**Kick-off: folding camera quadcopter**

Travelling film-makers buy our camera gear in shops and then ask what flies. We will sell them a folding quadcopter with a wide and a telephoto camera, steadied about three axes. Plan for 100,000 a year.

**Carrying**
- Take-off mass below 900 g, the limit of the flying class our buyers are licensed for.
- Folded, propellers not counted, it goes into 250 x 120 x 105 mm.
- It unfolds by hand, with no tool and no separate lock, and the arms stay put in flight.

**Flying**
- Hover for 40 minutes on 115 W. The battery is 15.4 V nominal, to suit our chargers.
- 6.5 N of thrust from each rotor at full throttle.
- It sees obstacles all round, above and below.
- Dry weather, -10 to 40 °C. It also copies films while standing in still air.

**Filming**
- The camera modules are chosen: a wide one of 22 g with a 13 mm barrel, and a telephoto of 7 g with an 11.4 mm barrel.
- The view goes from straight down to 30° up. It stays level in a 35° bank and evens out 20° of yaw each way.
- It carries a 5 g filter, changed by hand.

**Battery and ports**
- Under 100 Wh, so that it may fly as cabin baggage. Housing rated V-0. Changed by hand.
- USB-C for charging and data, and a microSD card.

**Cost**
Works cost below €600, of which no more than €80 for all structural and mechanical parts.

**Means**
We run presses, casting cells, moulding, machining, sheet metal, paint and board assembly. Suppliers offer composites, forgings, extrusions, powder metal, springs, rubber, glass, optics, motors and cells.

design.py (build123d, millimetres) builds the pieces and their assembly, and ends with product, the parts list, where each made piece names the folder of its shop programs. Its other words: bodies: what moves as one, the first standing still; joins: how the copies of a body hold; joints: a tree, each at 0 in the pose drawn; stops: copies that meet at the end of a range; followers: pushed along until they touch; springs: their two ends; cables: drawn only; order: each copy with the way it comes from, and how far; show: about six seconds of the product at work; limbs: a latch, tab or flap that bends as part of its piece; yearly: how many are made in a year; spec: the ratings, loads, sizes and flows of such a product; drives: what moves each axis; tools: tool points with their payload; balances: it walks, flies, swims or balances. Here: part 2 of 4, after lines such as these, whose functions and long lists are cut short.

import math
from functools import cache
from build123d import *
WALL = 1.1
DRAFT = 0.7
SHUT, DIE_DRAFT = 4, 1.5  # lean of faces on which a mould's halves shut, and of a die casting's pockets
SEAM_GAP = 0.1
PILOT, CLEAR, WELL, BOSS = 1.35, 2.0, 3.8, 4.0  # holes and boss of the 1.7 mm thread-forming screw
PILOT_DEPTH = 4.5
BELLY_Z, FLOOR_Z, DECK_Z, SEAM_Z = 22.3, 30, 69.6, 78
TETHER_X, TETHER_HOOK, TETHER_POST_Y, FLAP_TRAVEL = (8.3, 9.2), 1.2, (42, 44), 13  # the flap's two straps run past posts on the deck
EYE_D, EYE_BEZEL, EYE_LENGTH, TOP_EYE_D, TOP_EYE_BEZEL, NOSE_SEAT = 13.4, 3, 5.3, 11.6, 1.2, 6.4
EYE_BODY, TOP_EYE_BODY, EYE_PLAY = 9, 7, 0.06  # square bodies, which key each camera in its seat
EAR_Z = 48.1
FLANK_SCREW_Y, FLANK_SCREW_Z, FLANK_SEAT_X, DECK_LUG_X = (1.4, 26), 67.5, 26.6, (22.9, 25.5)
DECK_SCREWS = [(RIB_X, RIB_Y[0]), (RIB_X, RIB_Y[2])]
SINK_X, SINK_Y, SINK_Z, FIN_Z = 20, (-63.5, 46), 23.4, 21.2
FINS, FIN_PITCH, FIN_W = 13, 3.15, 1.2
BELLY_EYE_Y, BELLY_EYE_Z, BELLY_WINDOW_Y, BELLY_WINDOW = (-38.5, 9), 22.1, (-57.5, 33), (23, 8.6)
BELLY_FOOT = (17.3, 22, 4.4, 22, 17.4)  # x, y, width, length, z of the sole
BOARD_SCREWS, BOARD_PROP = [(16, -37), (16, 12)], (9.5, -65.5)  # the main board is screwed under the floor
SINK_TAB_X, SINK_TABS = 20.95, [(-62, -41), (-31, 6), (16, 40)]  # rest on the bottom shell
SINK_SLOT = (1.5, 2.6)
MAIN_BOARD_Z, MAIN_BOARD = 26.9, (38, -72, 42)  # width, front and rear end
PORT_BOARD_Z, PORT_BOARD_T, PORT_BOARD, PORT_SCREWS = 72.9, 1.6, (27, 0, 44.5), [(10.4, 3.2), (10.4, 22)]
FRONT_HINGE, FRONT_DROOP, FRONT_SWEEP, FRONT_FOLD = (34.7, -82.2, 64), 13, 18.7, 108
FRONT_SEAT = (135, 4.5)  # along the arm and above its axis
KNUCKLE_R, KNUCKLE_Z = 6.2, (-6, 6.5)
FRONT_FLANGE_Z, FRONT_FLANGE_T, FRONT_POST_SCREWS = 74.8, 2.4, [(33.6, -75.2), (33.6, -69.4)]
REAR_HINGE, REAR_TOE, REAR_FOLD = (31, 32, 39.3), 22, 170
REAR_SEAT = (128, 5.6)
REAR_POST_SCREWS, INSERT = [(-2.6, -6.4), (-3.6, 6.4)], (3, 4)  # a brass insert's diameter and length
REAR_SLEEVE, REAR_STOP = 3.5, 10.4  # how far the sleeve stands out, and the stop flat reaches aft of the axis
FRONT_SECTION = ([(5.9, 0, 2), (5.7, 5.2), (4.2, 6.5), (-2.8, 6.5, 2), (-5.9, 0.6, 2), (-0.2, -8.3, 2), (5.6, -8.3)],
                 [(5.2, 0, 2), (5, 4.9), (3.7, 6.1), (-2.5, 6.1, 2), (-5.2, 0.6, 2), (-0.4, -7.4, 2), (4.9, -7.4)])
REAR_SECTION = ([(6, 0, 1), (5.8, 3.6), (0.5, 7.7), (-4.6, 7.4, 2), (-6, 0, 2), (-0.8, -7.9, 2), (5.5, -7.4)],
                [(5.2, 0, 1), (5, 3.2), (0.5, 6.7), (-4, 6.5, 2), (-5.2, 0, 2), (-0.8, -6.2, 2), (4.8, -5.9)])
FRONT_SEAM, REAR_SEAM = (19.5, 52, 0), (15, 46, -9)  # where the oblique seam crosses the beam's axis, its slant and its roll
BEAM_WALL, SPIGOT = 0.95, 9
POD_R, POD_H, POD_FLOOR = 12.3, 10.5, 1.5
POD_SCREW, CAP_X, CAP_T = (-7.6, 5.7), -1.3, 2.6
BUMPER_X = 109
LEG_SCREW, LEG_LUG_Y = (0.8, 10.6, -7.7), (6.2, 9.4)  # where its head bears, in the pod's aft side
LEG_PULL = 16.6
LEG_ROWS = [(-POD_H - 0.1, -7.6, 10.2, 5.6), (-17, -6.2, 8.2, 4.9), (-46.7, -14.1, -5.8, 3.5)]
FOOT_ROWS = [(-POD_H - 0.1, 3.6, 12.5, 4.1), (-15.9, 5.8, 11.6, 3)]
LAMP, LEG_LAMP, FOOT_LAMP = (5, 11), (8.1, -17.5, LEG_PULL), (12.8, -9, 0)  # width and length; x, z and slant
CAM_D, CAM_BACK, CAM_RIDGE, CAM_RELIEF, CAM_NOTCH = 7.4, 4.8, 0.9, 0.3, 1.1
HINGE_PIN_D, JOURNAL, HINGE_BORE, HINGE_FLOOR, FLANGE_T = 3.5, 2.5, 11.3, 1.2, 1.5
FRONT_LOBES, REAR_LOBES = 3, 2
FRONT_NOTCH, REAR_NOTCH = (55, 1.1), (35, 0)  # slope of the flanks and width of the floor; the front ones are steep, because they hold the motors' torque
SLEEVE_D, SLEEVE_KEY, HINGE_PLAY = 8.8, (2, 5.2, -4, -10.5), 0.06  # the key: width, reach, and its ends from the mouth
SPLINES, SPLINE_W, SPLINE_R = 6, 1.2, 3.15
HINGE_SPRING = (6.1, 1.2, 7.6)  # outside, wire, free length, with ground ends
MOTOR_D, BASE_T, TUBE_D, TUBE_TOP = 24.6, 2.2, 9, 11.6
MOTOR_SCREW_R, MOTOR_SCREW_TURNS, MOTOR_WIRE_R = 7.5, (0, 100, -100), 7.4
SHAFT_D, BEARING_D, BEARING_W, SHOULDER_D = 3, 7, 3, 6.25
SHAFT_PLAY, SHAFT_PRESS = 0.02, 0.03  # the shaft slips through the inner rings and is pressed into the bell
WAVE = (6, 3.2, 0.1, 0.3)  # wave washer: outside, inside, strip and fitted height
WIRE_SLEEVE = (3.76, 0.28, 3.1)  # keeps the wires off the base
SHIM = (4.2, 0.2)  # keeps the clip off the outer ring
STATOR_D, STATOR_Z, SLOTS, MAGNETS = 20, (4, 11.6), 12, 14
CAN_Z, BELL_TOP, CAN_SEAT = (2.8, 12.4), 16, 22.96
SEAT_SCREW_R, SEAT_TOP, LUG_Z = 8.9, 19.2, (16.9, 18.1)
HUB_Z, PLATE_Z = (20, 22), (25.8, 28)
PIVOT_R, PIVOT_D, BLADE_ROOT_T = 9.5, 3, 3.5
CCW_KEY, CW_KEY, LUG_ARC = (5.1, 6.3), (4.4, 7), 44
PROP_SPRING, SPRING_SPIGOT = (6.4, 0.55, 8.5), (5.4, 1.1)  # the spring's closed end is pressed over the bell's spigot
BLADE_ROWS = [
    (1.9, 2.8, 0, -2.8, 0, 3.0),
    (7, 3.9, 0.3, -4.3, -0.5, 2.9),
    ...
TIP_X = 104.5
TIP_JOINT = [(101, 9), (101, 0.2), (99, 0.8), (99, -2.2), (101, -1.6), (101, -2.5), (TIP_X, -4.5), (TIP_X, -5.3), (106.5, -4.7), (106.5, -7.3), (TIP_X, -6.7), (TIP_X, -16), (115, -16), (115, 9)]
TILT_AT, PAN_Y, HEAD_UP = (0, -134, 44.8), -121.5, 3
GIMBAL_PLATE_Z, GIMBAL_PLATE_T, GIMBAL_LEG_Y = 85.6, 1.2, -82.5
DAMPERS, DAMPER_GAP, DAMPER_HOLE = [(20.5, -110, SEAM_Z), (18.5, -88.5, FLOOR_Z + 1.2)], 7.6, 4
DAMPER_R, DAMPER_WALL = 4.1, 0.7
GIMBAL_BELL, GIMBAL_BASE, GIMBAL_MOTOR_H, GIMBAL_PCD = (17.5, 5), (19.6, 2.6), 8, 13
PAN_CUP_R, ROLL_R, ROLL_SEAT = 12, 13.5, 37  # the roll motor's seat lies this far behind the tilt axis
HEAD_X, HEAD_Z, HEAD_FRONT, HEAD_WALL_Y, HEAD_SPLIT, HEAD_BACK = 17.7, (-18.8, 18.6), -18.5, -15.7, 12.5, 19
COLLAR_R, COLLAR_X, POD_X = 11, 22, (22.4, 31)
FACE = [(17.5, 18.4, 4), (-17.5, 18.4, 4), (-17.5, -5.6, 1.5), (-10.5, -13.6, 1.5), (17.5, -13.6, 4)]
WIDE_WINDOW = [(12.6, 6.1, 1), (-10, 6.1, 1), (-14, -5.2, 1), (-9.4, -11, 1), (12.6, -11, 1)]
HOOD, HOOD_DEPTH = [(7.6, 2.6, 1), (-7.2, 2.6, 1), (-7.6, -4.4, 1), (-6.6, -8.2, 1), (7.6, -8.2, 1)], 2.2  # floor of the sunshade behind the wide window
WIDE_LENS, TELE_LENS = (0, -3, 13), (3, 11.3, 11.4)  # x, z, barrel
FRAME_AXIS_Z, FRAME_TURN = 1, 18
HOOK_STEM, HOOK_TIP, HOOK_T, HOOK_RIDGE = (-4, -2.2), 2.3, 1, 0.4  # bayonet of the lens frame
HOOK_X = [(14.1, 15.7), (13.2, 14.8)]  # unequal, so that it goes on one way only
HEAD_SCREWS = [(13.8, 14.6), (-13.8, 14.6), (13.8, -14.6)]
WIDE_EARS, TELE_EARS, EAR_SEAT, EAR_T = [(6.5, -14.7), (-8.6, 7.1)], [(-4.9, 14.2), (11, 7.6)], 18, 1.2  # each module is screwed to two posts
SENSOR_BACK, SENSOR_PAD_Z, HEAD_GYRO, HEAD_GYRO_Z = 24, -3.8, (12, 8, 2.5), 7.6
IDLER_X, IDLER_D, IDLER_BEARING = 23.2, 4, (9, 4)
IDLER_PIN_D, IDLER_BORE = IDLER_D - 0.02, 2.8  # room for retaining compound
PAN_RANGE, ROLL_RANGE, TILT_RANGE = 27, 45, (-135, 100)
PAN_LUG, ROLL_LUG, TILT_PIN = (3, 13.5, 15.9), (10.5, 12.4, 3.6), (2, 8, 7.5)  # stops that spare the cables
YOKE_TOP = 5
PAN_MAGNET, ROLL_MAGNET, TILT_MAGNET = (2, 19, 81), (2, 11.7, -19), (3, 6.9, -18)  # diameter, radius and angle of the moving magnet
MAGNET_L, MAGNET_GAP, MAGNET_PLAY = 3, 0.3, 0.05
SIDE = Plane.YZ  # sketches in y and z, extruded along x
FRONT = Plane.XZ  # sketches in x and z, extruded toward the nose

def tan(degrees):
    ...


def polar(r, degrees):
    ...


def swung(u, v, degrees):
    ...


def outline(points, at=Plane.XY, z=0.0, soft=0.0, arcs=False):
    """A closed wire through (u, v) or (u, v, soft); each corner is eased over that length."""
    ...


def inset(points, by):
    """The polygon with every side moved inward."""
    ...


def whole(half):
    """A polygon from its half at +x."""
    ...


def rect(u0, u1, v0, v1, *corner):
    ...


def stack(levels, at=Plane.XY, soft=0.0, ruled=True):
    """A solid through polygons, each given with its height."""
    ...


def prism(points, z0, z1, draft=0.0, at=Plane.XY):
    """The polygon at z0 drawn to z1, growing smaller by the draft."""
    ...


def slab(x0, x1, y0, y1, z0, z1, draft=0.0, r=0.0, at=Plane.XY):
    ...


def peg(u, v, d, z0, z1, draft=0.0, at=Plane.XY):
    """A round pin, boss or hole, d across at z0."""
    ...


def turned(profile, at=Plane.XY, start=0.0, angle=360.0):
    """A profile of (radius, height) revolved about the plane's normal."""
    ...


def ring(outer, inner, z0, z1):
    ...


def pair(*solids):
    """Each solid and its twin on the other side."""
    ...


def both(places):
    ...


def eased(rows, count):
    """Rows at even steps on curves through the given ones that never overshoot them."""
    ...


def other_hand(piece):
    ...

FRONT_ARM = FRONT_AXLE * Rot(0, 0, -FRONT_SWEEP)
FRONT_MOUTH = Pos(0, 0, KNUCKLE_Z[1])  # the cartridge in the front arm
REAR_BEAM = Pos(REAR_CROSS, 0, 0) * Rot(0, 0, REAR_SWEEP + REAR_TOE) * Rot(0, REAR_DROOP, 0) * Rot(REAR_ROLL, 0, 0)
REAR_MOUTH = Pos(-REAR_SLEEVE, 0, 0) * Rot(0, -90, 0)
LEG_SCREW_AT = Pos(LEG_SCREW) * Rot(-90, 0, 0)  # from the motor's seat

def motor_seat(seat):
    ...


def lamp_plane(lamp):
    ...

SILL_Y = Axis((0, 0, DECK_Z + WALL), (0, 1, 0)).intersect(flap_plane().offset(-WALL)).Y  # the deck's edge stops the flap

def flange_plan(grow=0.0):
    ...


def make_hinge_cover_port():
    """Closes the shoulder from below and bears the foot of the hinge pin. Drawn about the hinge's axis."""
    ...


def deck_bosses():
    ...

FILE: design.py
@cache
def deck_blank():
    """Roof of the battery tunnel, which carries the boards and ties the flanks"""
    top, strap = DECK_Z + WALL, TETHER_X[1] + 0.1
    plan = [(23, -72.5, 1), (26.6, -60, 1), (26.6, 14, 1), (21.6, 14.5, 0.5), (21.6, 23.2, 0.5), (25.5, 23.6, 0.5), (25.5, 29, 0.5), (23, 36, 1), (16, 45, 1), (strap, 45), (strap, SILL_Y)]
    with BuildPart() as deck:
        add(prism(whole(plan), DECK_Z, top))
        add(slab(-8.5, 8.5, -75, -66.5, DECK_Z - 1, top + 1, r=1), mode=Mode.SUBTRACT)  # the plug's blades pass here
        with Locations((0, -49, DECK_Z)), GridLocations(12, 14, 3, 2):
            Box(8, 10, 4, mode=Mode.SUBTRACT)  # air to the cells
        add([peg(x, y, BOSS, z, top - 0.1, -1) for x, y, z in deck_bosses()])
        add(pair(slab(strap, strap + 2.4, *TETHER_POST_Y, top, PORT_BOARD_Z), *[slab(*DECK_LUG_X, y - 2, y + 2, DECK_Z, FLANK_SCREW_Z - 2, DRAFT) for y in FLANK_SCREW_Y]))
        add([peg(x, y, PILOT, z + 1, max(z - PILOT_DEPTH - 0.5, DECK_Z - 1) if z > 76 else DECK_Z - 1) for x, y, z in deck_bosses()], mode=Mode.SUBTRACT)
        add([peg(x, y, CLEAR, DECK_Z - 1, top + 1) for x, y in both(DECK_SCREWS)], mode=Mode.SUBTRACT)
    return deck.part


@cache
def make_deck():
    with BuildPart() as deck:
        add(deck_blank())
        add(pair(*[peg(y, FLANK_SCREW_Z, PILOT, 22, 26, at=SIDE) for y in FLANK_SCREW_Y]), mode=Mode.SUBTRACT)
    return deck.part


def window_plan(y, grow=0.0):
    w, h = BELLY_WINDOW
    return rect(-w / 2 - grow, w / 2 + grow, y - h / 2 - grow, y + h / 2 + grow, h / 2 + grow)


def belly_foot_plan(grow=0.0):
    x, y, w, length, _ = BELLY_FOOT
    return rect(x - w / 2 - grow, x + w / 2 + grow, y - length / 2 - grow, y + length / 2 + grow, 1)


def air_slots():
    """Between the fins, round the downward cameras: x and the span in y."""
    (front, rear), r = BELLY_EYE_Y, EYE_D / 2 + 2
    for x in ((k - 3.5) * FIN_PITCH for k in range(8)):
        clear, long = (math.sqrt(r * r - x * x), SINK_SLOT[1]) if abs(x) < r else (4, 2 * SINK_SLOT[1])
        for y, way in ((front, -1), (rear, -1), (rear, 1)):
            yield x, sorted((y + way * clear, y + way * (clear + long)))


@cache
def make_belly_plate():
    """Heat sink of the main board. Its cups sit on the board's screws, and the bottom shell holds it there."""
    top, half = SINK_Z + WALL, (EYE_BODY + EYE_PLAY) / 2
    with BuildPart() as plate:
        add(slab(-SINK_X, SINK_X, *SINK_Y, SINK_Z, top, r=1))
        add([slab(x - FIN_W / 2 - 0.1, x + FIN_W / 2 + 0.1, SINK_Y[0] + 0.4, SINK_Y[1] - 0.2, SINK_Z, FIN_Z, 3) for x in ((k - FINS // 2) * FIN_PITCH for k in range(FINS))])
        add([peg(0, y, EYE_D + 3.4, SINK_Z, FIN_Z, 3) for y in BELLY_EYE_Y] + [prism(window_plan(y, 1.4), SINK_Z, FIN_Z, 3) for y in BELLY_WINDOW_Y])
        add([peg(0, y, EYE_D + 2, top + 0.7, top, -3) for y in BELLY_EYE_Y])
        add([peg(x, y, 5.4, MAIN_BOARD_Z, top, -3) for x, y in both(BOARD_SCREWS)] + [slab(-SINK_TAB_X, SINK_TAB_X, *span, SINK_Z, top, r=0.8) for span in SINK_TABS])
        add([slab(x - SINK_SLOT[0] / 2, x + SINK_SLOT[0] / 2, *span, top, 20, -DIE_DRAFT, 0.6) for x, span in air_slots()], mode=Mode.SUBTRACT)
        add([cut for y in BELLY_EYE_Y for cut in (peg(0, y, EYE_D + 0.1, BELLY_EYE_Z + EYE_BEZEL - 1, 20, -DIE_DRAFT), slab(-half, half, y - half, y + half, top + 0.7, 22, -DIE_DRAFT))], mode=Mode.SUBTRACT)
        add([prism(window_plan(y, grow), z, 20, -DIE_DRAFT) for y in BELLY_WINDOW_Y for grow, z in ((0.05, FIN_Z + 1.3), (-1, top))], mode=Mode.SUBTRACT)
        add(pair(prism(belly_foot_plan(0.1), SINK_Z, 20, -DIE_DRAFT)), mode=Mode.SUBTRACT)
        add([peg(x, y, 3.4, MAIN_BOARD_Z, top + 0.4, 2) for x, y in both(BOARD_SCREWS)], mode=Mode.SUBTRACT)
    return plate.part


@cache
def make_belly_window():
    with BuildPart() as window:
        add(prism(window_plan(0), 0, 1.2))
        add(slab(-0.4, 0.4, -6, 6, -1, 0.15), mode=Mode.SUBTRACT)  # between sender and receiver
    return window.part


@cache
def make_belly_foot():
    _, _, w, length, sole = BELLY_FOOT
    with BuildPart() as foot:
        add(stack([(0, rect(-w / 2, w / 2, -length / 2, length / 2, 1.2)), (sole - SINK_Z, rect(-w / 2 + 0.4, w / 2 - 0.4, 1, length / 2 - 2, 1.2))]))
    return foot.part


# ================================================================ arms, drawn along x from the hinge
def beam_section(sections, seat, x):
    t = (x - 20) / (seat[0] - 40)
    return [(a[0] + (b[0] - a[0]) * t, a[1] + (b[1] - a[1]) * t, a[2] if len(a) > 2 else 1.2) for a, b in zip(*sections)]


def beam_hollow(sections, seat, x, play=0.0):
    return inset(beam_section(sections, seat, x), BEAM_WALL + play + 0.55 * (x - 10) / (seat[0] - 30))


def seam_plane(seam):
    return Plane(Pos(seam[0], 0, 0) * Rot(seam[2], 0, -seam[1]) * SIDE.location)


def past_seam(seam, gap):
    return slab(-40, 40, -20, 20, gap, 200, at=seam_plane(seam)).fuse(slab(45, 200, -30, 30, -20, 20))


def spigot(sections, seat, seam):
    """The end of an arm's root that is bonded into the beam."""
    return stack([(x, beam_hollow(sections, seat, x, 0.06)) for x in (10, seam[0] + 5 + SPIGOT)], SIDE) & past_seam(seam, -0.3)


def motor_screws():
    return [polar(MOTOR_SCREW_R, turn) for turn in MOTOR_SCREW_TURNS]


def pod_screws():
    return [(POD_SCREW[0], side * POD_SCREW[1]) for side in (1, -1)]


def beam_core(sections, seat):
    length, high = seat
    return stack([(x, beam_hollow(sections, seat, x)) for x in (-6, length - 9)], SIDE).cut(slab(length - 14.2, length, -9, 9, high - 3.3, 15))


def arm_beam(sections, seat, seam):
    """A hollow beam that ends in the motor's pod."""
    length, high = seat
    motor = Plane(motor_seat(seat))
    flare = [(1.5 * y, z, s) for y, z, s in beam_section(sections, seat, length - 20)]
    beam = stack([(x, beam_section(sections, seat, x)) for x in (8, length - 17)] + [(length - 8, flare)], SIDE) & past_seam(seam, SEAM_GAP / 2)
    pod = peg(length, 0, 2 * POD_R + 0.1, high + 2, high - 14, 2)
    above_seat = peg(length, 0, 2 * POD_R + 0.7, high - 3, high + 8, -6) & slab(-20, 20, -20, 20, 0, 12, at=motor)
    room = peg(length, 0, 2 * POD_R - 3.1, high - 15, high + 2, DRAFT) & slab(-20, 20, -20, 20, -POD_FLOOR, -20, at=motor)
    bosses = [slab(length - 12, length - 4.4, y - 2.1, y + 2.1, high - 16, high + 2, -DRAFT, 1.5) for _, y in pod_screws()]
    with BuildPart() as arm:
        add([beam, pod])
        add([above_seat, slab(-14, 14, -14, 14, -POD_H, -20, at=motor), room.cut(*bosses)], mode=Mode.SUBTRACT)
        add(beam_core(sections, seat), mode=Mode.SUBTRACT)
        add([peg(x, y, 2.3, 1, -2, at=motor) for x, y in motor_screws()] + [peg(0, 0, 7, 1, -2, at=motor), peg(-MOTOR_WIRE_R, 0, 3.4, 1, -2, at=motor)], mode=Mode.SUBTRACT)
    return arm.part


def pod_pilots(seat):
    return [peg(x, y, PILOT, -POD_H - 1, -POD_H + PILOT_DEPTH, at=Plane(motor_seat(seat))) for x, y in pod_screws()]


@cache
def front_arm_blank():
    motor = Plane(motor_seat(FRONT_SEAT))
    x, high = motor.from_local_coords(LEG_SCREW).X, FRONT_SEAT[1]
    with BuildPart() as arm:
        add(arm_beam(FRONT_SECTION, FRONT_SEAT, FRONT_SEAM))
        add(slab(BUMPER_X - 4.2, BUMPER_X + 4.2, -2.8, 2.8, -4.6, -7.4, 18, 1, FRONT))  # guards the flank when folded
        add(slab(x - 2.6, x + 2.6, LEG_LUG_Y[1] + 0.05, 11.3, high - 14, high, -DRAFT) & slab(-9, 9, 0, 14, -POD_FLOOR + 0.2, -POD_H, at=motor))  # backs the leg's screw
    return arm.part


@cache
def make_front_arm_port():
    with BuildPart() as arm:
        add(front_arm_blank())
        add(pod_pilots(FRONT_SEAT), mode=Mode.SUBTRACT)
        add([motor_seat(FRONT_SEAT) * LEG_SCREW_AT * peg(0, 0, d, 3, z) for d, z in ((CLEAR, -1.5), (WELL - 0.3, 0))], mode=Mode.SUBTRACT)
    return arm.part


def lamp_arch(gap):
    """The round head of the tongue that carries a rear lamp."""
    return slab(gap - 4.45, 4.45 - gap, -30, -POD_FLOOR - gap, 0, 20, r=3.6 - gap, at=SIDE)


@cache
def rear_arm_blank():
    with BuildPart() as arm:
        add(arm_beam(REAR_SECTION, REAR_SEAT, REAR_SEAM))
        notch = slab(REAR_SEAT[0] + 8, REAR_SEAT[0] + 16, -4.4, 4.4, REAR_SEAT[1], -12, -1)
        add(notch & (motor_seat(REAR_SEAT) * lamp_arch(0)), mode=Mode.SUBTRACT)  # for the foot's lamp
    return arm.part


@cache
def make_rear_arm_port():
    with BuildPart() as arm:
        add(rear_arm_blank())
        add(pod_pilots(REAR_SEAT), mode=Mode.SUBTRACT)
    return arm.part


def sleeve_seat(top):
    """The hinge sleeve is bonded in here; its key ends on the slot's floor."""
    wide, reach, _, end = SLEEVE_KEY
    foot = -HINGE_BORE - HINGE_FLOOR
    return peg(0, 0, SLEEVE_D + 0.04, foot, top, -0.55).fuse(slab(-reach - 0.05, -1, -wide / 2 - 0.02, wide / 2 + 0.02, end, top, -0.55))


def front_root_hollow():
    return stack([(x, inset([(3.4, -4.4, 1), (3.4, 4, 1), (-1.5, 4, 1), (-2.9, 0.4, 1), (0.5, -4.4, 1)], by)) for x, by in ((5.5, 0.3), (36, 0))], SIDE)


def front_wire_slot():
    return prism([(5.6, 2.4), (12, 2), (12.2, 9), (2, 9), (2, 5.3)], -2, 2.4)


@cache
def make_front_root_port():
    low, high = KNUCKLE_Z
    section = lambda x, floor: [(y, max(z, floor), s) for y, z, s in beam_section(FRONT_SECTION, FRONT_SEAT, x)]
    with BuildPart() as root:
        add(stack([(0, section(0, low)), (11, section(11, low)), (19, section(19, -9)), (30, section(30, -9))], SIDE).cut(past_seam(FRONT_SEAM, -SEAM_GAP / 2), slab(-5, 2, -9, 9, -9, 9), slab(-5, 40, -9, 9, high, 9)))
        add(turned([(0, low), (KNUCKLE_R - 0.1, low), (KNUCKLE_R, 0.3), (KNUCKLE_R - 0.1, high), (0, high)]))
        add(spigot(FRONT_SECTION, FRONT_SEAT, FRONT_SEAM) & slab(17, 40, -9, 9, -9, 9))
        add([FRONT_MOUTH * sleeve_seat(0.5), front_root_hollow(), front_wire_slot()], mode=Mode.SUBTRACT)
    return root.part


def rear_parting():
    """The plane in which the rear hinge's axis and the beam lie."""
    beam = Plane(REAR_BEAM)
    return Plane(beam.origin, (1, 0, 0), Vector(1, 0, 0).cross(beam.x_dir))


def raked(x):
    """In the parting: all that lies outboard of a line along the beam."""
    beam = Plane(REAR_BEAM).x_dir
    return [(x, 0), (x + 45 * beam.X / math.hypot(beam.Y, beam.Z), 45), (40, 45), (40, 0)]


def rear_root_hollow():
    """Cored along the hinge's axis, through the seam."""
    plan = lambda x, y: outline([(y[0], -4.1 - x / 60, 1), (y[1], -4.1 - x / 60, 1), (y[1], 4.1 + x / 60, 1), (y[0], 4.1 + x / 60, 1)], Plane(rear_parting().location * SIDE.location), x)
    room = Solid.make_loft([plan(-4, (7.9, 40)), plan(24, (7.5, 40))], True)
    return room & stack([(-9, raked(-4.1)), (1, raked(-4.1)), (5, raked(-1.1))], rear_parting())


def rear_root_cores():
    wires = slab(5.4, 10, -3, 2, -1, 7, 0.6, 1.2, SIDE)
    return [wires, *[peg(*polar(6.5, turn), 2.2, -1, deep, 0.6, SIDE) for turn, deep in ((92, 7), (308, 10))], peg(*polar(7.6, 38), 3, -1, 7, 0.6, SIDE)]

@cache
def make_rear_root_port():
    """Drawn about the hinge's axis. Its flats meet the ear, open and folded."""
    top = EAR_Z - REAR_HINGE[2] - 0.02
    knuckle = [(11.4, -0.8, 1), (11.2, 4.6, 1.5), (REAR_STOP, top, 0.5), (-4, top, 4), (-9, 0.6, 4), (-4, -8.2, 4), (7.2, -10.2, 1.5)]
    elbow = [(11.6, -1.6, 1), (11.3, 3, 1.5), (5, 7.6, 1.2), (-5, 7.7, 3), (-8.2, 0.6, 3), (-2.6, -8.1, 3), (9.4, -9.5, 1.5)]
    seam = seam_plane(REAR_SEAM)
    corners = [(seam.to_local_coords(Axis((0, y, z), (1, 0, 0)).intersect(seam)), s) for y, z, s in beam_section(REAR_SECTION, REAR_SEAT, REAR_SEAM[0])]
    at_seam = [(p.X, p.Y, s) for p, s in corners]
    drawn = [prism(raked(-5.25), 0, z, DRAFT, rear_parting()) for z in (10, -10)]
    rims = [outline(knuckle, SIDE, 0.3), outline(knuckle, SIDE, 2.6), outline(elbow, Plane(Pos(8.3, 1.6, 0) * Rot(0, 0, 15) * SIDE.location)),
            outline(at_seam, Plane(REAR_BEAM * seam.location), -SEAM_GAP / 2)]
    with BuildPart() as root:
        add(Solid.make_loft(rims, True))
        add(slab(max(at_seam)[0] - 1.1, 20, -12, 12, -1.6, 1, at=Plane(REAR_BEAM * seam.location)), mode=Mode.SUBTRACT)  # no feather edge
        add((REAR_BEAM * spigot(REAR_SECTION, REAR_SEAT, REAR_SEAM)) & drawn[0].fuse(drawn[1]))
        add([REAR_MOUTH * sleeve_seat(-REAR_SLEEVE), REAR_MOUTH * peg(0, 0, 5.4, -HINGE_BORE - HINGE_FLOOR, -24, -1)], mode=Mode.SUBTRACT)  # a well for the hinge's screw
        add([rear_root_hollow(), *rear_root_cores()], mode=Mode.SUBTRACT)
    return root.part


def lamp_window(lamp, depth=3.6):
    w, h = LAMP
    return slab(-h / 2 - 0.05, h / 2 + 0.05, -w / 2 - 0.05, w / 2 + 0.05, 4, -depth, r=1.8, at=lamp_plane(lamp))


def pod_cap():
    return turned([(0, -POD_H), (POD_R - 0.45, -POD_H), (POD_R - 2.6, -POD_H - CAP_T, 1.5), (0, -POD_H - CAP_T)], Plane((CAP_X, 0, 0)))


def limb(rows, wall=0.0):
    """A leg or foot through its rows, or the hollow in it."""
    last = len(rows) - 1
    return stack([(z + (wall if k == last else 0.3 * bool(wall) * (k == 0)), rect(x0 + wall * (1 + 0.3 * (k == last)), x1 - wall * (1 + 0.35 * (k < last)), -y + wall, y - wall, 0.8 * (y - wall)))
                  for k, (z, x0, x1, y) in enumerate(rows)])


def cap_screw_holes(pull):
    slanted = lambda x, y: Plane(Pos(x, y, -POD_H - 0.6) * Rot(0, pull, 0))
    return [cut for x, y in pod_screws() for cut in (peg(0, 0, CLEAR + 0.25, 1.2, -1.2, at=slanted(x, y)), peg(x, y, 3.4, -POD_H - 1.2, -POD_H - 3.2, -pull - 2))]


@cache
def front_leg_blank():
    """A lug on each side, so that one leg serves both arms."""
    x, _, z = LEG_SCREW
    along = Plane(Pos(x, 0, z) * Rot(0, LEG_PULL, 0))
    lugs = [slab(-2, 2, *sorted(side * y for y in LEG_LUG_Y), -4, 2, DRAFT, at=along) & slab(-9, 9, -12, 12, -POD_H - 0.5, 0) for side in (1, -1)]
    with BuildPart() as leg:
        add([pod_cap(), limb(LEG_ROWS), *lugs])
        add([limb(LEG_ROWS, 1), lamp_window(LEG_LAMP), *cap_screw_holes(LEG_PULL)], mode=Mode.SUBTRACT)
    return leg.part


@cache
def make_front_leg():
    with BuildPart() as leg:
        add(front_leg_blank())
        add(LEG_SCREW_AT * peg(0, 0, PILOT, 0, -2 * LEG_SCREW[1]), mode=Mode.SUBTRACT)
    return leg.part


@cache
def make_rear_foot():
    with BuildPart() as foot:
        add([pod_cap(), limb(FOOT_ROWS)])
        add(stack([(-POD_H - 0.5, rect(10.4, 12.45, -4.05, 4.05, 0.8)), (-POD_FLOOR - 0.2, rect(10.7, 12.75, -4.25, 4.25, 0.8))]) & lamp_arch(0.15))
        add([limb(FOOT_ROWS, 1), lamp_window(FOOT_LAMP), *cap_screw_holes(0)], mode=Mode.SUBTRACT)
    return foot.part


@cache
def make_lamp_lens():
    w, h = LAMP
    with BuildPart() as lens:
        add(slab(-h / 2, h / 2, -w / 2, w / 2, 0, -2, r=1.8))
        add(slab(-h / 2, h / 2, -w / 2, w / 2, 0, 0.6, 40, 1.8))
        add(slab(-h / 2 + 1, h / 2 - 1, -w / 2 + 1, w / 2 - 1, -0.6, -3, r=0.6), mode=Mode.SUBTRACT)
    return lens.part


# ================================================================ hinge cartridges
def cam_short(lobes, fold):
    """How far the arm stops short of each notch, so that the spring keeps it loaded."""
    return (360 / lobes - fold) / 2


def cam_gap(lobes, fold, flank, floor):
    """Each ridge bears on its flank at the cam's rim."""
    aside = CAM_D / 2 * math.sin(math.radians(cam_short(lobes, fold))) - floor / 2
    across, along = polar(1, flank)
    return (CAM_RIDGE + aside * along) / across - CAM_NOTCH + 0.01


def splines(play, z0, z1):
    half = SPLINE_W / 2 + play
    return [Rot(0, 0, 360 / SPLINES * (k + 0.5)) * slab(SPLINE_R - 2 * play, CAM_D / 2 + 0.3, -half, half, z0, z1) for k in range(SPLINES)]


@cache
def make_hinge_sleeve():
    """Steel on steel: it turns on the post's journal and pin, and the cam slides on its splines."""
    wide, reach, *ends = SLEEVE_KEY
    with BuildPart() as sleeve:
        add([peg(0, 0, SLEEVE_D, 0, -HINGE_BORE - HINGE_FLOOR), slab(-reach, -CAM_D / 2, -wide / 2, wide / 2, *ends)])
        chamfer(sleeve.faces().sort_by(Axis.Z)[0].edges(), 0.3)
        add(peg(0, 0, CAM_D + HINGE_PLAY, 1, -HINGE_BORE).cut(*splines(0, -JOURNAL - 0.2, -HINGE_BORE)), mode=Mode.SUBTRACT)
        add([peg(0, 0, CAM_D + HINGE_PLAY, -0.3, 0.1, -45), peg(0, 0, HINGE_PIN_D + HINGE_PLAY, 0, -15)], mode=Mode.SUBTRACT)
    return sleeve.part


def hinge_post(lobes, fold, flank, floor, top):
    """Journal, notched cam face and pin, from the mouth of the arm's bore."""
    notch = whole([(-floor / 2, -JOURNAL + CAM_NOTCH), (-floor / 2 - (CAM_NOTCH + 0.2) / tan(flank), -JOURNAL - 0.2)])
    end = -HINGE_BORE - HINGE_FLOOR - 0.15
    with BuildPart() as post:
        add(peg(0, 0, CAM_D, -JOURNAL, top))
        add([Rot(0, 0, 360 / lobes * k - cam_short(lobes, fold)) * prism(notch, 0, 5, at=SIDE) for k in range(lobes)], mode=Mode.SUBTRACT)
        add(turned([(0, 0), (HINGE_PIN_D / 2, 0), (HINGE_PIN_D / 2, end + 0.3), (HINGE_PIN_D / 2 - 0.3, end), (0, end)]))
        add(peg(0, 0, 2, end, end + 5), mode=Mode.SUBTRACT)
    return post.part


@cache
def make_front_post_port():
    to_post = (FRONT_ARM * FRONT_MOUTH).inverse()
    upright = Plane(to_post)
    with BuildPart() as post:
        add(hinge_post(FRONT_LOBES, FRONT_FOLD, *FRONT_NOTCH, 7))
        add(slab(0, 60, -100, -60, FRONT_FLANGE_Z - 0.5, 90, at=upright), mode=Mode.SUBTRACT)
        add(stack([(FRONT_FLANGE_Z - FRONT_FLANGE_T * k / 2, flange_plan(-0.3 * (k != 1))) for k in range(3)], upright))
        add([peg(x, y, 2, 70, 80, at=upright) for x, y in FRONT_POST_SCREWS] + [peg(0, 0, 3.4, 7, 0, 2)], mode=Mode.SUBTRACT)
    return post.part


@cache
def make_rear_post_port():
    upright = Plane(REAR_MOUTH.inverse())
    top = EAR_Z - REAR_HINGE[2]
    with BuildPart() as post:
        add(hinge_post(REAR_LOBES, REAR_FOLD, *REAR_NOTCH, 2.3))
        add(slab(-REAR_SLEEVE - 2.3, -REAR_SLEEVE - 0.2, -3, 3, 0, top - 0.5, at=upright))
        add(prism([(-4.6, -8.5, 1), (-0.5, -8.5, 1), (-0.5, 8.5, 1), (-5.8, 8.5, 1), (-5.8, -3.4)], top, top - FLANGE_T, at=upright))
        add([peg(s, t, 2.2, top + 1, top - 3, at=upright) for s, t in REAR_POST_SCREWS], mode=Mode.SUBTRACT)
    return post.part


def hinge_cam(lobes, fold, flank, floor):
    """Only its ridges touch the post."""
    face = -JOURNAL - cam_gap(lobes, fold, flank, floor)
    ridge = peg(0, face, 2 * CAM_RIDGE, 1, 4.1, at=SIDE).fuse(slab(1, 4.1, -CAM_RIDGE, CAM_RIDGE, face, face - 1))
    with BuildPart() as cam:
        add(peg(0, 0, CAM_D + 1, face - CAM_RELIEF, -CAM_BACK))
        add([Rot(0, 0, 360 / lobes * k) * ridge for k in range(lobes)])
        add(ring(CAM_D - HINGE_PLAY, HINGE_PIN_D + 0.1, -9, 0), mode=Mode.INTERSECT)
        add(splines(HINGE_PLAY / 2, -9, 0), mode=Mode.SUBTRACT)
    return cam.part


@cache
def make_front_cam():
    return hinge_cam(FRONT_LOBES, FRONT_FOLD, *FRONT_NOTCH)


@cache
def make_rear_cam():
    return hinge_cam(REAR_LOBES, REAR_FOLD, *REAR_NOTCH)


def coil(outer, wire, length):
    with BuildPart() as spring:
        add(ring(outer, outer - 2 * wire, 0, length))
    return spring.part


@cache
def make_hinge_spring():
    return coil(*HINGE_SPRING[:2], HINGE_BORE - CAM_BACK)


# ================================================================ motors
def bearing_seats(d):
    """The shoulder between them carries the thrust."""
    return [peg(0, 0, d, BEARING_W, -1), peg(0, 0, d, TUBE_TOP - BEARING_W, TUBE_TOP + 1)]


@cache
def make_motor_base():
    outer = MOTOR_D / 2 - 0.1
    with BuildPart() as base:
        add(turned([(0, 0), (outer - 0.05, 0), (outer, BASE_T), (9.9, BASE_T), (9.7, BASE_T + 0.7), (TUBE_D / 2 + 0.9, BASE_T + 0.7), (TUBE_D / 2 + 0.8, STATOR_Z[0]),
                    (TUBE_D / 2, STATOR_Z[0]), (TUBE_D / 2, TUBE_TOP), (0, TUBE_TOP)]))
        add([turned(rect(5.6, 9, -1, 3.5), start=turn - 19, angle=38) for turn in (50, -50, 140, -140)], mode=Mode.SUBTRACT)  # cooling
        add([turned(rect(10.6, 13, -1, 0.9), start=turn - 32, angle=64) for turn in (0, 80, -80)], mode=Mode.SUBTRACT)  # air slots
        add([*bearing_seats(BEARING_D - 0.01), peg(0, 0, SHOULDER_D, 2, TUBE_TOP - 2, -DRAFT), peg(-MOTOR_WIRE_R, 0, WIRE_SLEEVE[0] + 0.04, -1, 3.5), *[peg(x, y, 2, -1, 3.5) for x, y in motor_screws()]], mode=Mode.SUBTRACT)
    return base.part


SHAFT_END, CLIP_T, CLIP_GROOVE = -2.2, 0.6, 2.3
CLIP_Z = -SHIM[1] - WAVE[3]  # the wave washer between shim and clip preloads the bearings with more than the full thrust


@cache
def make_motor_shaft():
    r, top, groove = (SHAFT_D - SHAFT_PLAY) / 2, PLATE_Z[1] - 0.2, (CLIP_Z - CLIP_T, CLIP_Z + 0.05)
    with BuildPart() as shaft:
        add(turned([(0, SHAFT_END), (r - 0.2, SHAFT_END), (r, SHAFT_END + 0.2), (r, groove[0]), (CLIP_GROOVE / 2, groove[0]), (CLIP_GROOVE / 2, groove[1]), (r, groove[1]),
                    (r, top - 0.4), (r - 0.3, top), (0, top)]))
    return shaft.part


@cache
def make_bell_cap():
    """The finished bell is balanced with a dab of putty under its rim"""
    r, low, bore = MOTOR_D / 2, CAN_Z[1], (SHAFT_D - SHAFT_PLAY - SHAFT_PRESS) / 2
    spigot_r, top = SPRING_SPIGOT[0] / 2, BELL_TOP + SPRING_SPIGOT[1]
    with BuildPart() as cap:
        add(turned([(bore, TUBE_TOP), (2.1, TUBE_TOP), (2.2, low), (3.8, low + 0.6), (10.3, low + 0.7), (10.4, low - 0.7), (CAN_SEAT / 2, low - 0.7), (CAN_SEAT / 2, low), (r - 0.4, low), (r - 0.4, low + 0.4),
                    (r, low + 0.4), (r, low + 1.7), (r - 0.4, low + 1.7), (r - 0.4, low + 2.4), (r - 0.9, BELL_TOP), (spigot_r, BELL_TOP), (spigot_r, top - 0.3), (spigot_r - 0.3, top), (bore, top)]))
        windows = [turned(rect(4.8, 10, low, BELL_TOP), start=turn - 19, angle=38).faces().sort_by(Axis.Z)[-1] for turn in (38, 90, 142, 218, 270, 322)]
        extrude(windows, low - BELL_TOP, taper=DIE_DRAFT, mode=Mode.SUBTRACT)
        add([peg(side * SEAT_SCREW_R, 0, 1.6, low, BELL_TOP) for side in (1, -1)], mode=Mode.SUBTRACT)
    return cap.part


# ================================================================ propellers
def claw_seat(barrel, lug):
    """Two claws; the hub's lugs are pushed down, turned under them to the walls that drive them, and rise into their notches."""
    with BuildPart() as seat:
        add([peg(0, 0, 19.6, BELL_TOP, BELL_TOP + 1.2), *[peg(side * SEAT_SCREW_R, 0, 4, BELL_TOP, BELL_TOP + 1.2) for side in (1, -1)]])
        add([turned([(barrel + 0.15, BELL_TOP + 1), (9.3, BELL_TOP + 1), (8.9, SEAT_TOP), (barrel + 0.15, SEAT_TOP)], start=turn - 38, angle=76) for turn in (90, 270)])
        add(peg(0, 0, 2 * lug + 0.4, BELL_TOP - 1, LUG_Z[1] - 0.6), mode=Mode.SUBTRACT)
        add([turned(rect(barrel + 0.15, lug + 0.6, BELL_TOP, LUG_Z[1]), start=turn - 38, angle=38 - LUG_ARC / 2 - 1.5) for turn in (90, 270)])
        add([turned(rect(4, lug + 0.15, LUG_Z[1] - 1, LUG_Z[1]), start=turn - LUG_ARC / 2 - 1.5, angle=LUG_ARC + 3) for turn in (90, 270)], mode=Mode.SUBTRACT)
        add([peg(side * SEAT_SCREW_R, 0, 1.8, 15, 19) for side in (1, -1)], mode=Mode.SUBTRACT)
    return seat.part


@cache
def make_propeller_seat_ccw():
    return claw_seat(*CCW_KEY)


def keyed_hub(barrel, lug):
    end = PIVOT_R + 3.6
    with BuildPart() as hub:
        add(prism([(end, -3.5, 3.4), (end, 3.5, 3.4), (0, barrel, 2), (-end, 3.5, 3.4), (-end, -3.5, 3.4), (0, -barrel, 2)], *HUB_Z))
        add([peg(0, 0, 2 * barrel - 0.1, HUB_Z[0], LUG_Z[0], DRAFT), peg(0, 0, 6.6, HUB_Z[1], PLATE_Z[0], 1)])
        add([turned(rect(barrel - 0.5, lug, *LUG_Z), start=turn - LUG_ARC / 2, angle=LUG_ARC) for turn in (90, 270)])
        add([peg(0, 0, PROP_SPRING[0] + 0.5, LUG_Z[0] - 1, HUB_Z[0] + 0.8, DRAFT), peg(0, 0, SHAFT_D + 0.2, 18, 27)], mode=Mode.SUBTRACT)
        for side in (1, -1):
            add([peg(side * PIVOT_R, 0, 2.1, 19, 23), peg(side * PIVOT_R, 0, 3.8, 19, HUB_Z[0] + 0.7)], mode=Mode.SUBTRACT)
    return hub.part


@cache
def make_propeller_hub_ccw():
    return keyed_hub(*CCW_KEY)


@cache
def make_propeller_hub_cw():
    return keyed_hub(*CW_KEY)


@cache
def make_hub_plate():
    with BuildPart() as plate:
        with BuildSketch(Plane.XY.offset(PLATE_Z[0])):
            SlotCenterToCenter(2 * PIVOT_R, 7.4)
        extrude(amount=PLATE_Z[1] - PLATE_Z[0])
        chamfer(plate.faces().sort_by(Axis.Z)[-1].edges(), 0.4)
        with Locations((0, 0, PLATE_Z[1])):
            Hole(SHAFT_D / 2 + 0.1)
            with GridLocations(2 * PIVOT_R, 0, 2, 1):
                CounterBoreHole(PIVOT_D / 2 + 0.05, 2.2, 0.9)
    return plate.part


def rivet_profile(tail):
    return [(0, PLATE_Z[1] - 0.1), (2.1, PLATE_Z[1] - 0.1), (2.1, PLATE_Z[1] - 0.9), (PIVOT_D / 2, PLATE_Z[1] - 0.9), (PIVOT_D / 2, HUB_Z[1]), (1, HUB_Z[1]), *tail]


@cache
def make_blade_rivet():
    with BuildPart() as rivet:
        add(turned(rivet_profile([(1, HUB_Z[0] + 0.7), (1.55, HUB_Z[0] + 0.7), (1.55, HUB_Z[0] + 0.1), (0, HUB_Z[0] + 0.1)])))
    return rivet.part


@cache
def make_propeller_spring():
    return coil(*PROP_SPRING[:2], HUB_Z[0] + 0.8 - BELL_TOP)


def camber_line(row):
    """Leading edge, two points of the cambered middle line, and trailing edge."""
    x, y0, z0, y1, z1, _ = row
    arch = 0.045 * (y0 - y1) * min(max((x - 5) / 12, 0), 1)
    return [(y0 + (y1 - y0) * t, z0 + (z1 - z0) * t + arch * k) for t, k in ((0, 0), (0.12, 0.6), (0.5, 1.15), (1, 0))]


def aerofoil(row):
    nose, fore, mid, tail = camber_line(row)
    t = row[5] / 2
    edge = max(0.4, t * (1 - row[0] / 12))
    return [(*nose, 1.5), (fore[0], fore[1] + t, 9), (mid[0], mid[1] + t, 9), (tail[0], tail[1] + edge, 0.25), (tail[0], tail[1] - edge, 0.25), (mid[0], mid[1] - t, 9), (fore[0], fore[1] - t, 9)]


@cache
def blade_form():
    """A whole blade that turns counterclockwise, along x from its pivot."""
    with BuildPart() as blade:
        add(stack([(r[0], aerofoil(r)) for r in eased(BLADE_ROWS, 30)], SIDE, ruled=False))
        add(peg(0, 0, 14, -BLADE_ROOT_T / 2 + 0.05, -5, -50), mode=Mode.SUBTRACT)  # clears the hub when it folds
        Cylinder(3.6, BLADE_ROOT_T)
        Hole(PIVOT_D / 2 + 0.1)
    return blade.part


@cache
def make_blade_ccw():
    with BuildPart() as blade:
        add(blade_form())
        add(prism(TIP_JOINT, -9, 9), mode=Mode.SUBTRACT)
    return blade.part


@cache
def make_blade_tip_ccw():
    """The soft safety tip."""
    with BuildPart() as tip:
        add(Pos(-TIP_X, 0, 0) * blade_form())
        add(Pos(-TIP_X, 0, 0) * prism(TIP_JOINT, -9, 9), mode=Mode.INTERSECT)
    return tip.part


@cache
def make_propeller_seat_cw():
    return other_hand(claw_seat(*CW_KEY))


@cache
def make_blade_cw():
    return other_hand(make_blade_ccw())


@cache
def make_blade_tip_cw():
    return other_hand(make_blade_tip_ccw())


@cache
def make_front_arm_starboard():
    return other_hand(make_front_arm_port())


@cache
def make_rear_arm_starboard():
    return other_hand(make_rear_arm_port())


@cache
def make_front_root_starboard():
    return other_hand(make_front_root_port())


@cache
def make_rear_root_starboard():
    return other_hand(make_rear_root_port())


@cache
def make_front_post_starboard():
    return other_hand(make_front_post_port())


@cache
def make_rear_post_starboard():
    return other_hand(make_rear_post_port())


@cache
def make_hinge_cover_starboard():
    return other_hand(make_hinge_cover_port())


# ================================================================ gimbal
def gimbal_screws():
    return [polar(GIMBAL_PCD / 2, turn) for turn in (60, 180, 300)]


def magnet_pair(magnet, park):
    """Where the moving and the fixed magnet lie about the axis. At the stop they are half a diameter apart, and pull hardest."""
    d, r, angle = magnet
    return polar(r, angle), polar(r, angle + park + math.copysign(math.degrees(d / 2 / r), park))


def magnet_hole(floor, d):
    return floor * peg(0, 0, d + MAGNET_PLAY, 0, MAGNET_L)


PLATE_BEND, LEG_HALF, FOOT_END = 1.2, 4, DAMPERS[1][1] - 4
PLATE_PLAN = [(10.5, -131.5, 3), (10.5, -118, 2), (24.6, -114.4, 2), (24.6, -105.6, 2), (DAMPERS[1][0] + LEG_HALF, -100, 2)]
PLATE_FORK_Y = -101
PAN_MAGNET_Z = GIMBAL_PLATE_Z + GIMBAL_PLATE_T - 2 * MAGNET_L - MAGNET_GAP


def pan_window():
    """Half of the opening whose ends stop the pan arm's lugs."""
    x, near, far = PAN_LUG
    ends = [swung(x + 0.02, near - 0.8, -PAN_RANGE), swung(x + 0.02, far + 0.7, -PAN_RANGE), swung(0, far + 1.4, -PAN_RANGE / 2 - 5)]
    return [(u, PAN_Y + v, 0.6) for u, v in ends]


@cache
def make_gimbal_plate():
    """Rides on four dampers that lie in a sloping plane."""
    t, (x, y, z) = GIMBAL_PLATE_T, DAMPERS[1]
    top, foot, back, inner, outer = GIMBAL_PLATE_Z, z + DAMPER_GAP, GIMBAL_LEG_Y, PLATE_BEND, PLATE_BEND + GIMBAL_PLATE_T
    bend = back - outer
    leg = [(bend - 3, top), (back - t, top, inner), (back - t, foot + t, inner), (FOOT_END, foot + t), (FOOT_END, foot), (back, foot, outer), (back, top + t, outer), (bend - 3, top + t)]
    with BuildPart() as plate:
        add(prism(whole(PLATE_PLAN + [(x + LEG_HALF, bend), (x - LEG_HALF, bend), (x - LEG_HALF, PLATE_FORK_Y, 3)]), top, top + t))
        add(pair(prism(leg, x - LEG_HALF, x + LEG_HALF, at=SIDE)))
        add([peg(x, y, DAMPER_HOLE, z + DAMPER_GAP - 1, z + DAMPER_GAP + 2) for x, y, z in both(DAMPERS)], mode=Mode.SUBTRACT)
        add([peg(0, PAN_Y, 4, 80, 90), prism(whole(pan_window()), 80, 90), *[peg(v, PAN_Y + u, 1.8, 80, 90) for u, v in gimbal_screws()]], mode=Mode.SUBTRACT)
        add(Pos(0, PAN_Y, 0) * peg(*magnet_pair(PAN_MAGNET, PAN_RANGE)[1], PAN_MAGNET[0] + MAGNET_PLAY, 80, 90), mode=Mode.SUBTRACT)
    return plate.part


@cache
def make_damper():
    """A thin bellows, so that the gimbal's own frequencies lie under that of the rotors."""
    neck, top, r, wall = DAMPER_HOLE / 2, DAMPER_GAP, DAMPER_R, DAMPER_WALL
    bellows = [(2.9, 0), (2.9, 0.7), (r, 1.2, 1.2), (r, top - 1.2, 1.2), (2.9, top - 0.7), (2.9, top)]
    hollow = [(1.1, top - 0.4), (2.5, top - 0.6 - wall), (r - wall, top - 1.1 - wall, 0.8), (r - wall, 1.1 + wall, 0.8), (2.5, 0.6 + wall), (1.1, 0.4)]
    with BuildPart() as damper:
        add(turned([(1.1, -2.3), (1.7, -2.3), (neck + 0.5, -1.2), (neck, -1.2), (neck, 0), *bellows, (neck, top), (neck, top + 1.2), (neck + 0.5, top + 1.2), (1.7, top + 2.3), (1.1, top + 2.3), *hollow]))
    return damper.part


PAN_SEAT_Z = GIMBAL_PLATE_Z - GIMBAL_MOTOR_H
ROLL_AT = Plane((0, TILT_AT[1] - PAN_Y, TILT_AT[2]), (1, 0, 0), (0, 1, 0))  # in the pan arm; its normal points aft
ROLL_HOUSING = (ROLL_SEAT - GIMBAL_BASE[1], ROLL_SEAT + 4.5)
YOKE_BACK = 32.7
ROLL_MAGNET_Y = (YOKE_BACK + ROLL_HOUSING[0]) / 2


def pan_cable_slot():
    back = ROLL_AT.origin.Y + ROLL_HOUSING[1]
    side = [(-2, PAN_SEAT_Z - 1.3), (19.5, PAN_SEAT_Z - 1.3), (back - 3.1, PAN_SEAT_Z - 7.2), (back - 2.9, 53), (back + 2, 53), (back + 2, 89), (-2, 89)]
    return prism(side, -3, 3, at=SIDE) & slab(-0.9, 0.9, -5, 35, 52, 90, -0.6)


def pan_arm_magnets():
    """The floor of each magnet's hole, and its diameter."""
    pan, roll = magnet_pair(PAN_MAGNET, PAN_RANGE)[0], magnet_pair(ROLL_MAGNET, -ROLL_RANGE)[1]
    return [(Pos(*pan, PAN_MAGNET_Z), PAN_MAGNET[0]),
            (Pos(roll[0], ROLL_AT.origin.Y + ROLL_MAGNET_Y + MAGNET_GAP / 2 + MAGNET_L, TILT_AT[2] + roll[1]) * Rot(90, 0, 0), ROLL_MAGNET[0])]


@cache
def pan_arm_blank():
    """From the pan motor's rotor back and down to the roll motor."""
    low, high = PAN_SEAT_Z - 2.4, PAN_SEAT_Z + GIMBAL_BELL[1]
    front, back = (ROLL_AT.origin.Y + y for y in ROLL_HOUSING)
    side = [(9, low + 0.2), (17.5, low + 0.2, 2), (front + 0.4, low - 5.8, 2), (front + 0.3, 55), (back - 0.2, 55), (back - 0.2, low - 3.3, 3), (22.5, high - 0.6, 2), (9, high - 0.6)]
    flank = [swung(x, YOKE_TOP, ROLL_RANGE) for x in ROLL_LUG[:2]]
    with BuildPart() as arm:
        add(turned([(0, low - 0.25), (9.4, low - 0.1), (9.5, low + 0.2), (PAN_CUP_R - 0.6, low + 0.25), (PAN_CUP_R, low + 0.85), (PAN_CUP_R, high), (0, high)]))
        add(pair(prism(side, 0, 5.2, 1.5, SIDE)))
        add(turned([(0, ROLL_HOUSING[0]), (ROLL_R, ROLL_HOUSING[0]), (ROLL_R, ROLL_HOUSING[1] - 1.6), (ROLL_R - 1.6, ROLL_HOUSING[1]), (0, ROLL_HOUSING[1])], ROLL_AT))
        add(pair(slab(*PAN_LUG[1:], high - 1.5, GIMBAL_PLATE_Z + GIMBAL_PLATE_T - 0.2, 0, PAN_LUG[0], 1.5, at=SIDE)))
        add(prism(whole([(u, -v) for u, v in flank] + [(2, 0.3 - ROLL_R)]), ROLL_HOUSING[0], ROLL_HOUSING[0] - ROLL_LUG[2], DRAFT, ROLL_AT))
        add(peg(0, 0, GIMBAL_BELL[0] + 0.06, PAN_SEAT_Z, high + 1, -DRAFT), mode=Mode.SUBTRACT)
        add([peg(0, 0, GIMBAL_BASE[0] + 0.1, ROLL_SEAT, ROLL_HOUSING[0] - 0.1, at=ROLL_AT), peg(0, 0, GIMBAL_BASE[0] + 0.1, ROLL_SEAT + 1.6, 45, at=ROLL_AT)], mode=Mode.SUBTRACT)
        add([peg(0, 0, 4, 35, 40, at=ROLL_AT), pan_cable_slot()], mode=Mode.SUBTRACT)
    return arm.part


@cache
def make_pan_arm():
    with BuildPart() as arm:
        add(pan_arm_blank())
        add([peg(v, -u, 1.8, 35, 40, at=ROLL_AT) for u, v in gimbal_screws()], mode=Mode.SUBTRACT)
        add([magnet_hole(*magnet) for magnet in pan_arm_magnets()], mode=Mode.SUBTRACT)
    return arm.part


YOKE_CUP = (ROLL_SEAT - GIMBAL_MOTOR_H - 1.4, ROLL_SEAT - GIMBAL_MOTOR_H + GIMBAL_BELL[1])


def yoke_channel():
    return prism([(27, 8), (28.9, 8), (27.2, 21.6), (19.4, 31.3), (12, 31.3), (12, 29.2), (18.8, 29.2), (25.2, 21)], -1.2, 12, -1)


def yoke_slot():
    """The cables leave the roll axis here."""
    return slab(-14, 14, -1, 1, -YOKE_CUP[0] + 1, -50, -DRAFT, at=FRONT)


def ridge(at):
    """What is taken off a face so that it draws both ways from the parting."""
    return [(at - 1, -12), (at + 0.2, -12), (at, 0), (at + 0.2, 12), (at - 1, 12)]


def yoke_magnets():
    (x, z), tilt = magnet_pair(ROLL_MAGNET, -ROLL_RANGE)[0], magnet_pair(TILT_MAGNET, -TILT_RANGE[0])[1]
    return [(Pos(x, ROLL_MAGNET_Y - MAGNET_GAP / 2 - MAGNET_L, z) * Rot(-90, 0, 0), ROLL_MAGNET[0]), (Pos(-COLLAR_X - MAGNET_GAP - MAGNET_L, *tilt) * Rot(0, 90, 0), TILT_MAGNET[0])]


@cache
def yoke_blank():
    """Bears the camera on both sides: tilt motor to port, idler to starboard."""
    bar = [(30.4, 7), (28.6, 22.2, 2), (20.1, YOKE_BACK, 2), (7, YOKE_BACK), (7, YOKE_CUP[0] + 0.25), (18.2, YOKE_CUP[0] + 0.25, 1), (23.8, 20.4, 1), (25.2, 7)]
    aft = Plane((0, 0, 0), (1, 0, 0), (0, 1, 0))
    with BuildPart() as yoke:
        add(pair(turned([(0, POD_X[0]), (COLLAR_R, POD_X[0]), (COLLAR_R, POD_X[1] - 0.4), (COLLAR_R - 0.4, POD_X[1]), (0, POD_X[1])], SIDE), prism(bar, 0, YOKE_TOP, 1.2), prism(bar, 0, -7, 1.2)))
        add(peg(0, 0, GIMBAL_BELL[0] + 3, *YOKE_CUP, at=aft))
        add(peg(0, 0, GIMBAL_BELL[0] + 0.06, ROLL_SEAT - GIMBAL_MOTOR_H, 36, -DRAFT, aft), mode=Mode.SUBTRACT)
        add(peg(0, 0, GIMBAL_BASE[0] + 0.04, POD_X[0] - 0.1, 32, -0.55, SIDE), mode=Mode.SUBTRACT)
        seat = IDLER_X + IDLER_BEARING[1]
        add([peg(0, 0, GIMBAL_BASE[0] + 0.12, -seat, -32, -0.55, SIDE), peg(0, 0, IDLER_BEARING[0] + 0.04, -IDLER_X, -28, at=SIDE), peg(0, 0, 7.4, -22, -28, at=SIDE)], mode=Mode.SUBTRACT)
        add([*pair(yoke_channel()), yoke_slot(), prism(ridge(YOKE_CUP[0]), -11, 11, at=SIDE), *pair(prism(ridge(POD_X[0] + 0.01), -12, 12, at=FRONT))], mode=Mode.SUBTRACT)
    return yoke.part


@cache
def make_yoke():
    with BuildPart() as yoke:
        add(yoke_blank())
        add([peg(-TILT_PIN[2], 0, TILT_PIN[0] + 0.05, -22, -28, at=SIDE), *[magnet_hole(*magnet) for magnet in yoke_magnets()]], mode=Mode.SUBTRACT)
    return yoke.part


@cache
def make_gimbal_cap():
    r = GIMBAL_BASE[0] / 2
    with BuildPart() as cap:
        add(turned([(0, 1), (r + 0.3, 1), (r + 0.7, 0.5), (r + 0.7, 0), (r, 0), (r, -1.1), (r - 1, -1.1), (r - 1, 0), (0, 0)]))
    return cap.part


@cache
def make_idler_pin():
    """Hollow, for the cameras' lead; its plug is narrow enough to pass lengthwise."""
    r, bore, long = IDLER_PIN_D / 2, IDLER_BORE / 2, IDLER_X + IDLER_BEARING[1] - 17
    with BuildPart() as pin:
        add(turned([(bore, 0.8), (2.7, 0.8), (2.7, 0), (r, 0), (r, -long + 0.3), (r - 0.3, -long), (bore, -long)]))
    return pin.part


def head_section(grow):
    x, (low, high) = HEAD_X + grow, HEAD_Z
    return [(x, high + grow, 4), (-x, high + grow, 4), (-x, -13.8, 1.5), (-14, low - grow, 1.5), (x, low - grow, 4)]

def head_skin(wall=0.0):
    levels = [(HEAD_WALL_Y + wall, FACE), (-7 + wall / 3, head_section(-0.1)), (HEAD_SPLIT + wall, head_section(0.13))]
    return stack([(-y, inset(points, wall)) for y, points in levels], FRONT)


def hood(back=0.0):
    """The sunshade's hollow, or its back in the housing."""
    mouth = inset(WIDE_WINDOW, 0.9 - back / 2)
    return stack([(-HEAD_WALL_Y + 0.1, mouth), (-HEAD_WALL_Y - back - 0.05, mouth), (-HEAD_WALL_Y - back - HOOD_DEPTH, inset(HOOD, -back / 2))], FRONT)


def hooks(shape):
    """The shape for each hook's span, half a turn apart about the axis of the lens frame's bayonet."""
    return [Pos(0, 0, FRAME_AXIS_Z) * Rot(0, turn, 0) * shape(*span) for turn, span in zip((0, 180), HOOK_X)]


def hook_entry(inner, outer):
    heel, stop = HOOK_STEM
    entry = [swung(x, heel - 0.25, -FRAME_TURN) for x in (inner - 0.25, outer + 0.25)]
    return through_head_wall([*entry, (outer + 0.25, heel - 0.25), (outer + 0.25, stop + 0.2), (inner - 0.4, stop + 0.2)])


def hook_catch(inner, outer):
    """The hook's ridge drops into it."""
    return through_head_wall(rect(inner - 0.25, outer + 0.25, HOOK_TIP - 1.4, HOOK_TIP + 0.1))


def through_head_wall(plan):
    return prism(plan, 0.1 - HEAD_WALL_Y, -HEAD_WALL_Y - WALL - 0.1, at=FRONT)


def camera_magnet():
    """The floor of its hole, between the two stop ribs."""
    return Rot(HEAD_UP, 0, 0) * Pos(MAGNET_L - COLLAR_X, *magnet_pair(TILT_MAGNET, -TILT_RANGE[0])[0]) * Rot(0, -90, 0)


@cache
def camera_housing_blank():
    (wx, wz, wd), (tx, tz, td) = WIDE_LENS, TELE_LENS
    bosses = [slab(min(x, 1.5 * x) - 1.9 * (x > 0), max(x, 1.5 * x) + 1.9 * (x < 0), min(z, 1.5 * z) - 1.9 * (z > 0), max(z, 1.5 * z) + 1.9 * (z < 0), -15, 16, -DRAFT, 1.8, FRONT) for x, z in HEAD_SCREWS]
    pads = pair(prism([(16.05, -16), (16.35, 14), (20, 14), (20, -16)], -9.6, 9.6))
    ribs = [Rot(180 + HEAD_UP + end, 0, 0) * slab(3, 10.5, *sorted(side * (TILT_PIN[0] / 2 + v) for v in (-0.02, 1.8)), -17.5, 0.1 - COLLAR_X, DRAFT, at=SIDE) for end, side in zip(TILT_RANGE, (-1, 1))]
    posts = [slab(x - 1.8, x + 1.8, z - (6 if z < -12 else 1.8), z + (6 if z > 12 else 1.8), -HEAD_WALL_Y - EAR_SEAT, 16, -1, 1.7, FRONT) for x, z in WIDE_EARS + TELE_EARS]
    with BuildPart() as housing:
        add(head_skin())
        add(pair(peg(0, 0, 2 * COLLAR_R, COLLAR_X, 17, -DRAFT, SIDE)))
        add(head_skin(WALL).cut(*bosses, *posts, *pads, hood(WALL + 0.1)), mode=Mode.SUBTRACT)
        add(peg(0, 0, GIMBAL_BELL[0] + 0.06, COLLAR_X + 0.5 - GIMBAL_BELL[1], 23, -DRAFT, SIDE), mode=Mode.SUBTRACT)
        add(turned([(4, -17.7), (9.4, -17.7), (9.6, -23), (3.8, -23)], SIDE).cut(*ribs, camera_magnet() * peg(0, 0, 6.4, MAGNET_L - 0.1, -2, -1)), mode=Mode.SUBTRACT)
        add([peg(wx, wz, wd + 0.1, 10, 17, at=FRONT), hood(), peg(tx, tz, td + 0.1, 13, 17, at=FRONT)], mode=Mode.SUBTRACT)
        add(hooks(hook_entry) + hooks(hook_catch), mode=Mode.SUBTRACT)
    return housing.part


@cache
def make_camera_housing():
    with BuildPart() as housing:
        add(camera_housing_blank())
        add(peg(0, 0, IDLER_D, -15, -23, at=SIDE), mode=Mode.SUBTRACT)
        add([peg(x, z, 1.6, -HEAD_SPLIT, 5 - HEAD_SPLIT, at=FRONT) for x, z in HEAD_SCREWS], mode=Mode.SUBTRACT)
        add([peg(x, z, 1.6, -HEAD_WALL_Y - EAR_SEAT, 5 - HEAD_WALL_Y - EAR_SEAT, at=FRONT) for x, z in WIDE_EARS + TELE_EARS], mode=Mode.SUBTRACT)
        add(magnet_hole(camera_magnet(), TILT_MAGNET[0]), mode=Mode.SUBTRACT)
    return housing.part


def head_back_skin(wall=0.0):
    rear = [(15.6, 13.6, 4), (-15.6, 13.6, 4), (-15.6, -9.5, 1.5), (-11, -13.6, 1.5), (15.6, -13.6, 4)]
    return stack([(-HEAD_SPLIT + wall, inset(head_section(0.13 + wall / 20), wall)), (-HEAD_SPLIT - 1.6 + wall / 3, inset(head_section(0.05), wall)), (-HEAD_BACK + wall, inset(rear, 0.6 * wall))], FRONT)


@cache
def make_camera_back():
    with BuildPart() as back:
        add(head_back_skin())
        add(head_back_skin(WALL).cut(*[peg(x, z, 6, -11, -20, -1, FRONT) for x, z in HEAD_SCREWS]), mode=Mode.SUBTRACT)
        add([slab(x - 0.6, x + 0.6, -10, 10, -HEAD_BACK + 0.3, -HEAD_BACK - 1.6, 3, at=FRONT) for x in range(-9, 10, 3)])  # cooling fins
        add([slab(x - 0.9, x + 0.9, SENSOR_PAD_Z - CHIP[1] / 2, SENSOR_PAD_Z + CHIP[1] / 2, 0.5 - HEAD_BACK, -HEAD_WALL_Y - SENSOR_BACK - 0.8 * PAD_T, 1.5, at=FRONT)
             for x in range(-8, 9, 4)])  # take the sensor's heat from its pad
        add([cut for x, z in HEAD_SCREWS for cut in (peg(x, z, 1.8, -12, -15, at=FRONT), peg(x, z, 3.5, -HEAD_SPLIT - 1.2, -21, -2, FRONT))], mode=Mode.SUBTRACT)
    return back.part


GLASS_T = 0.7
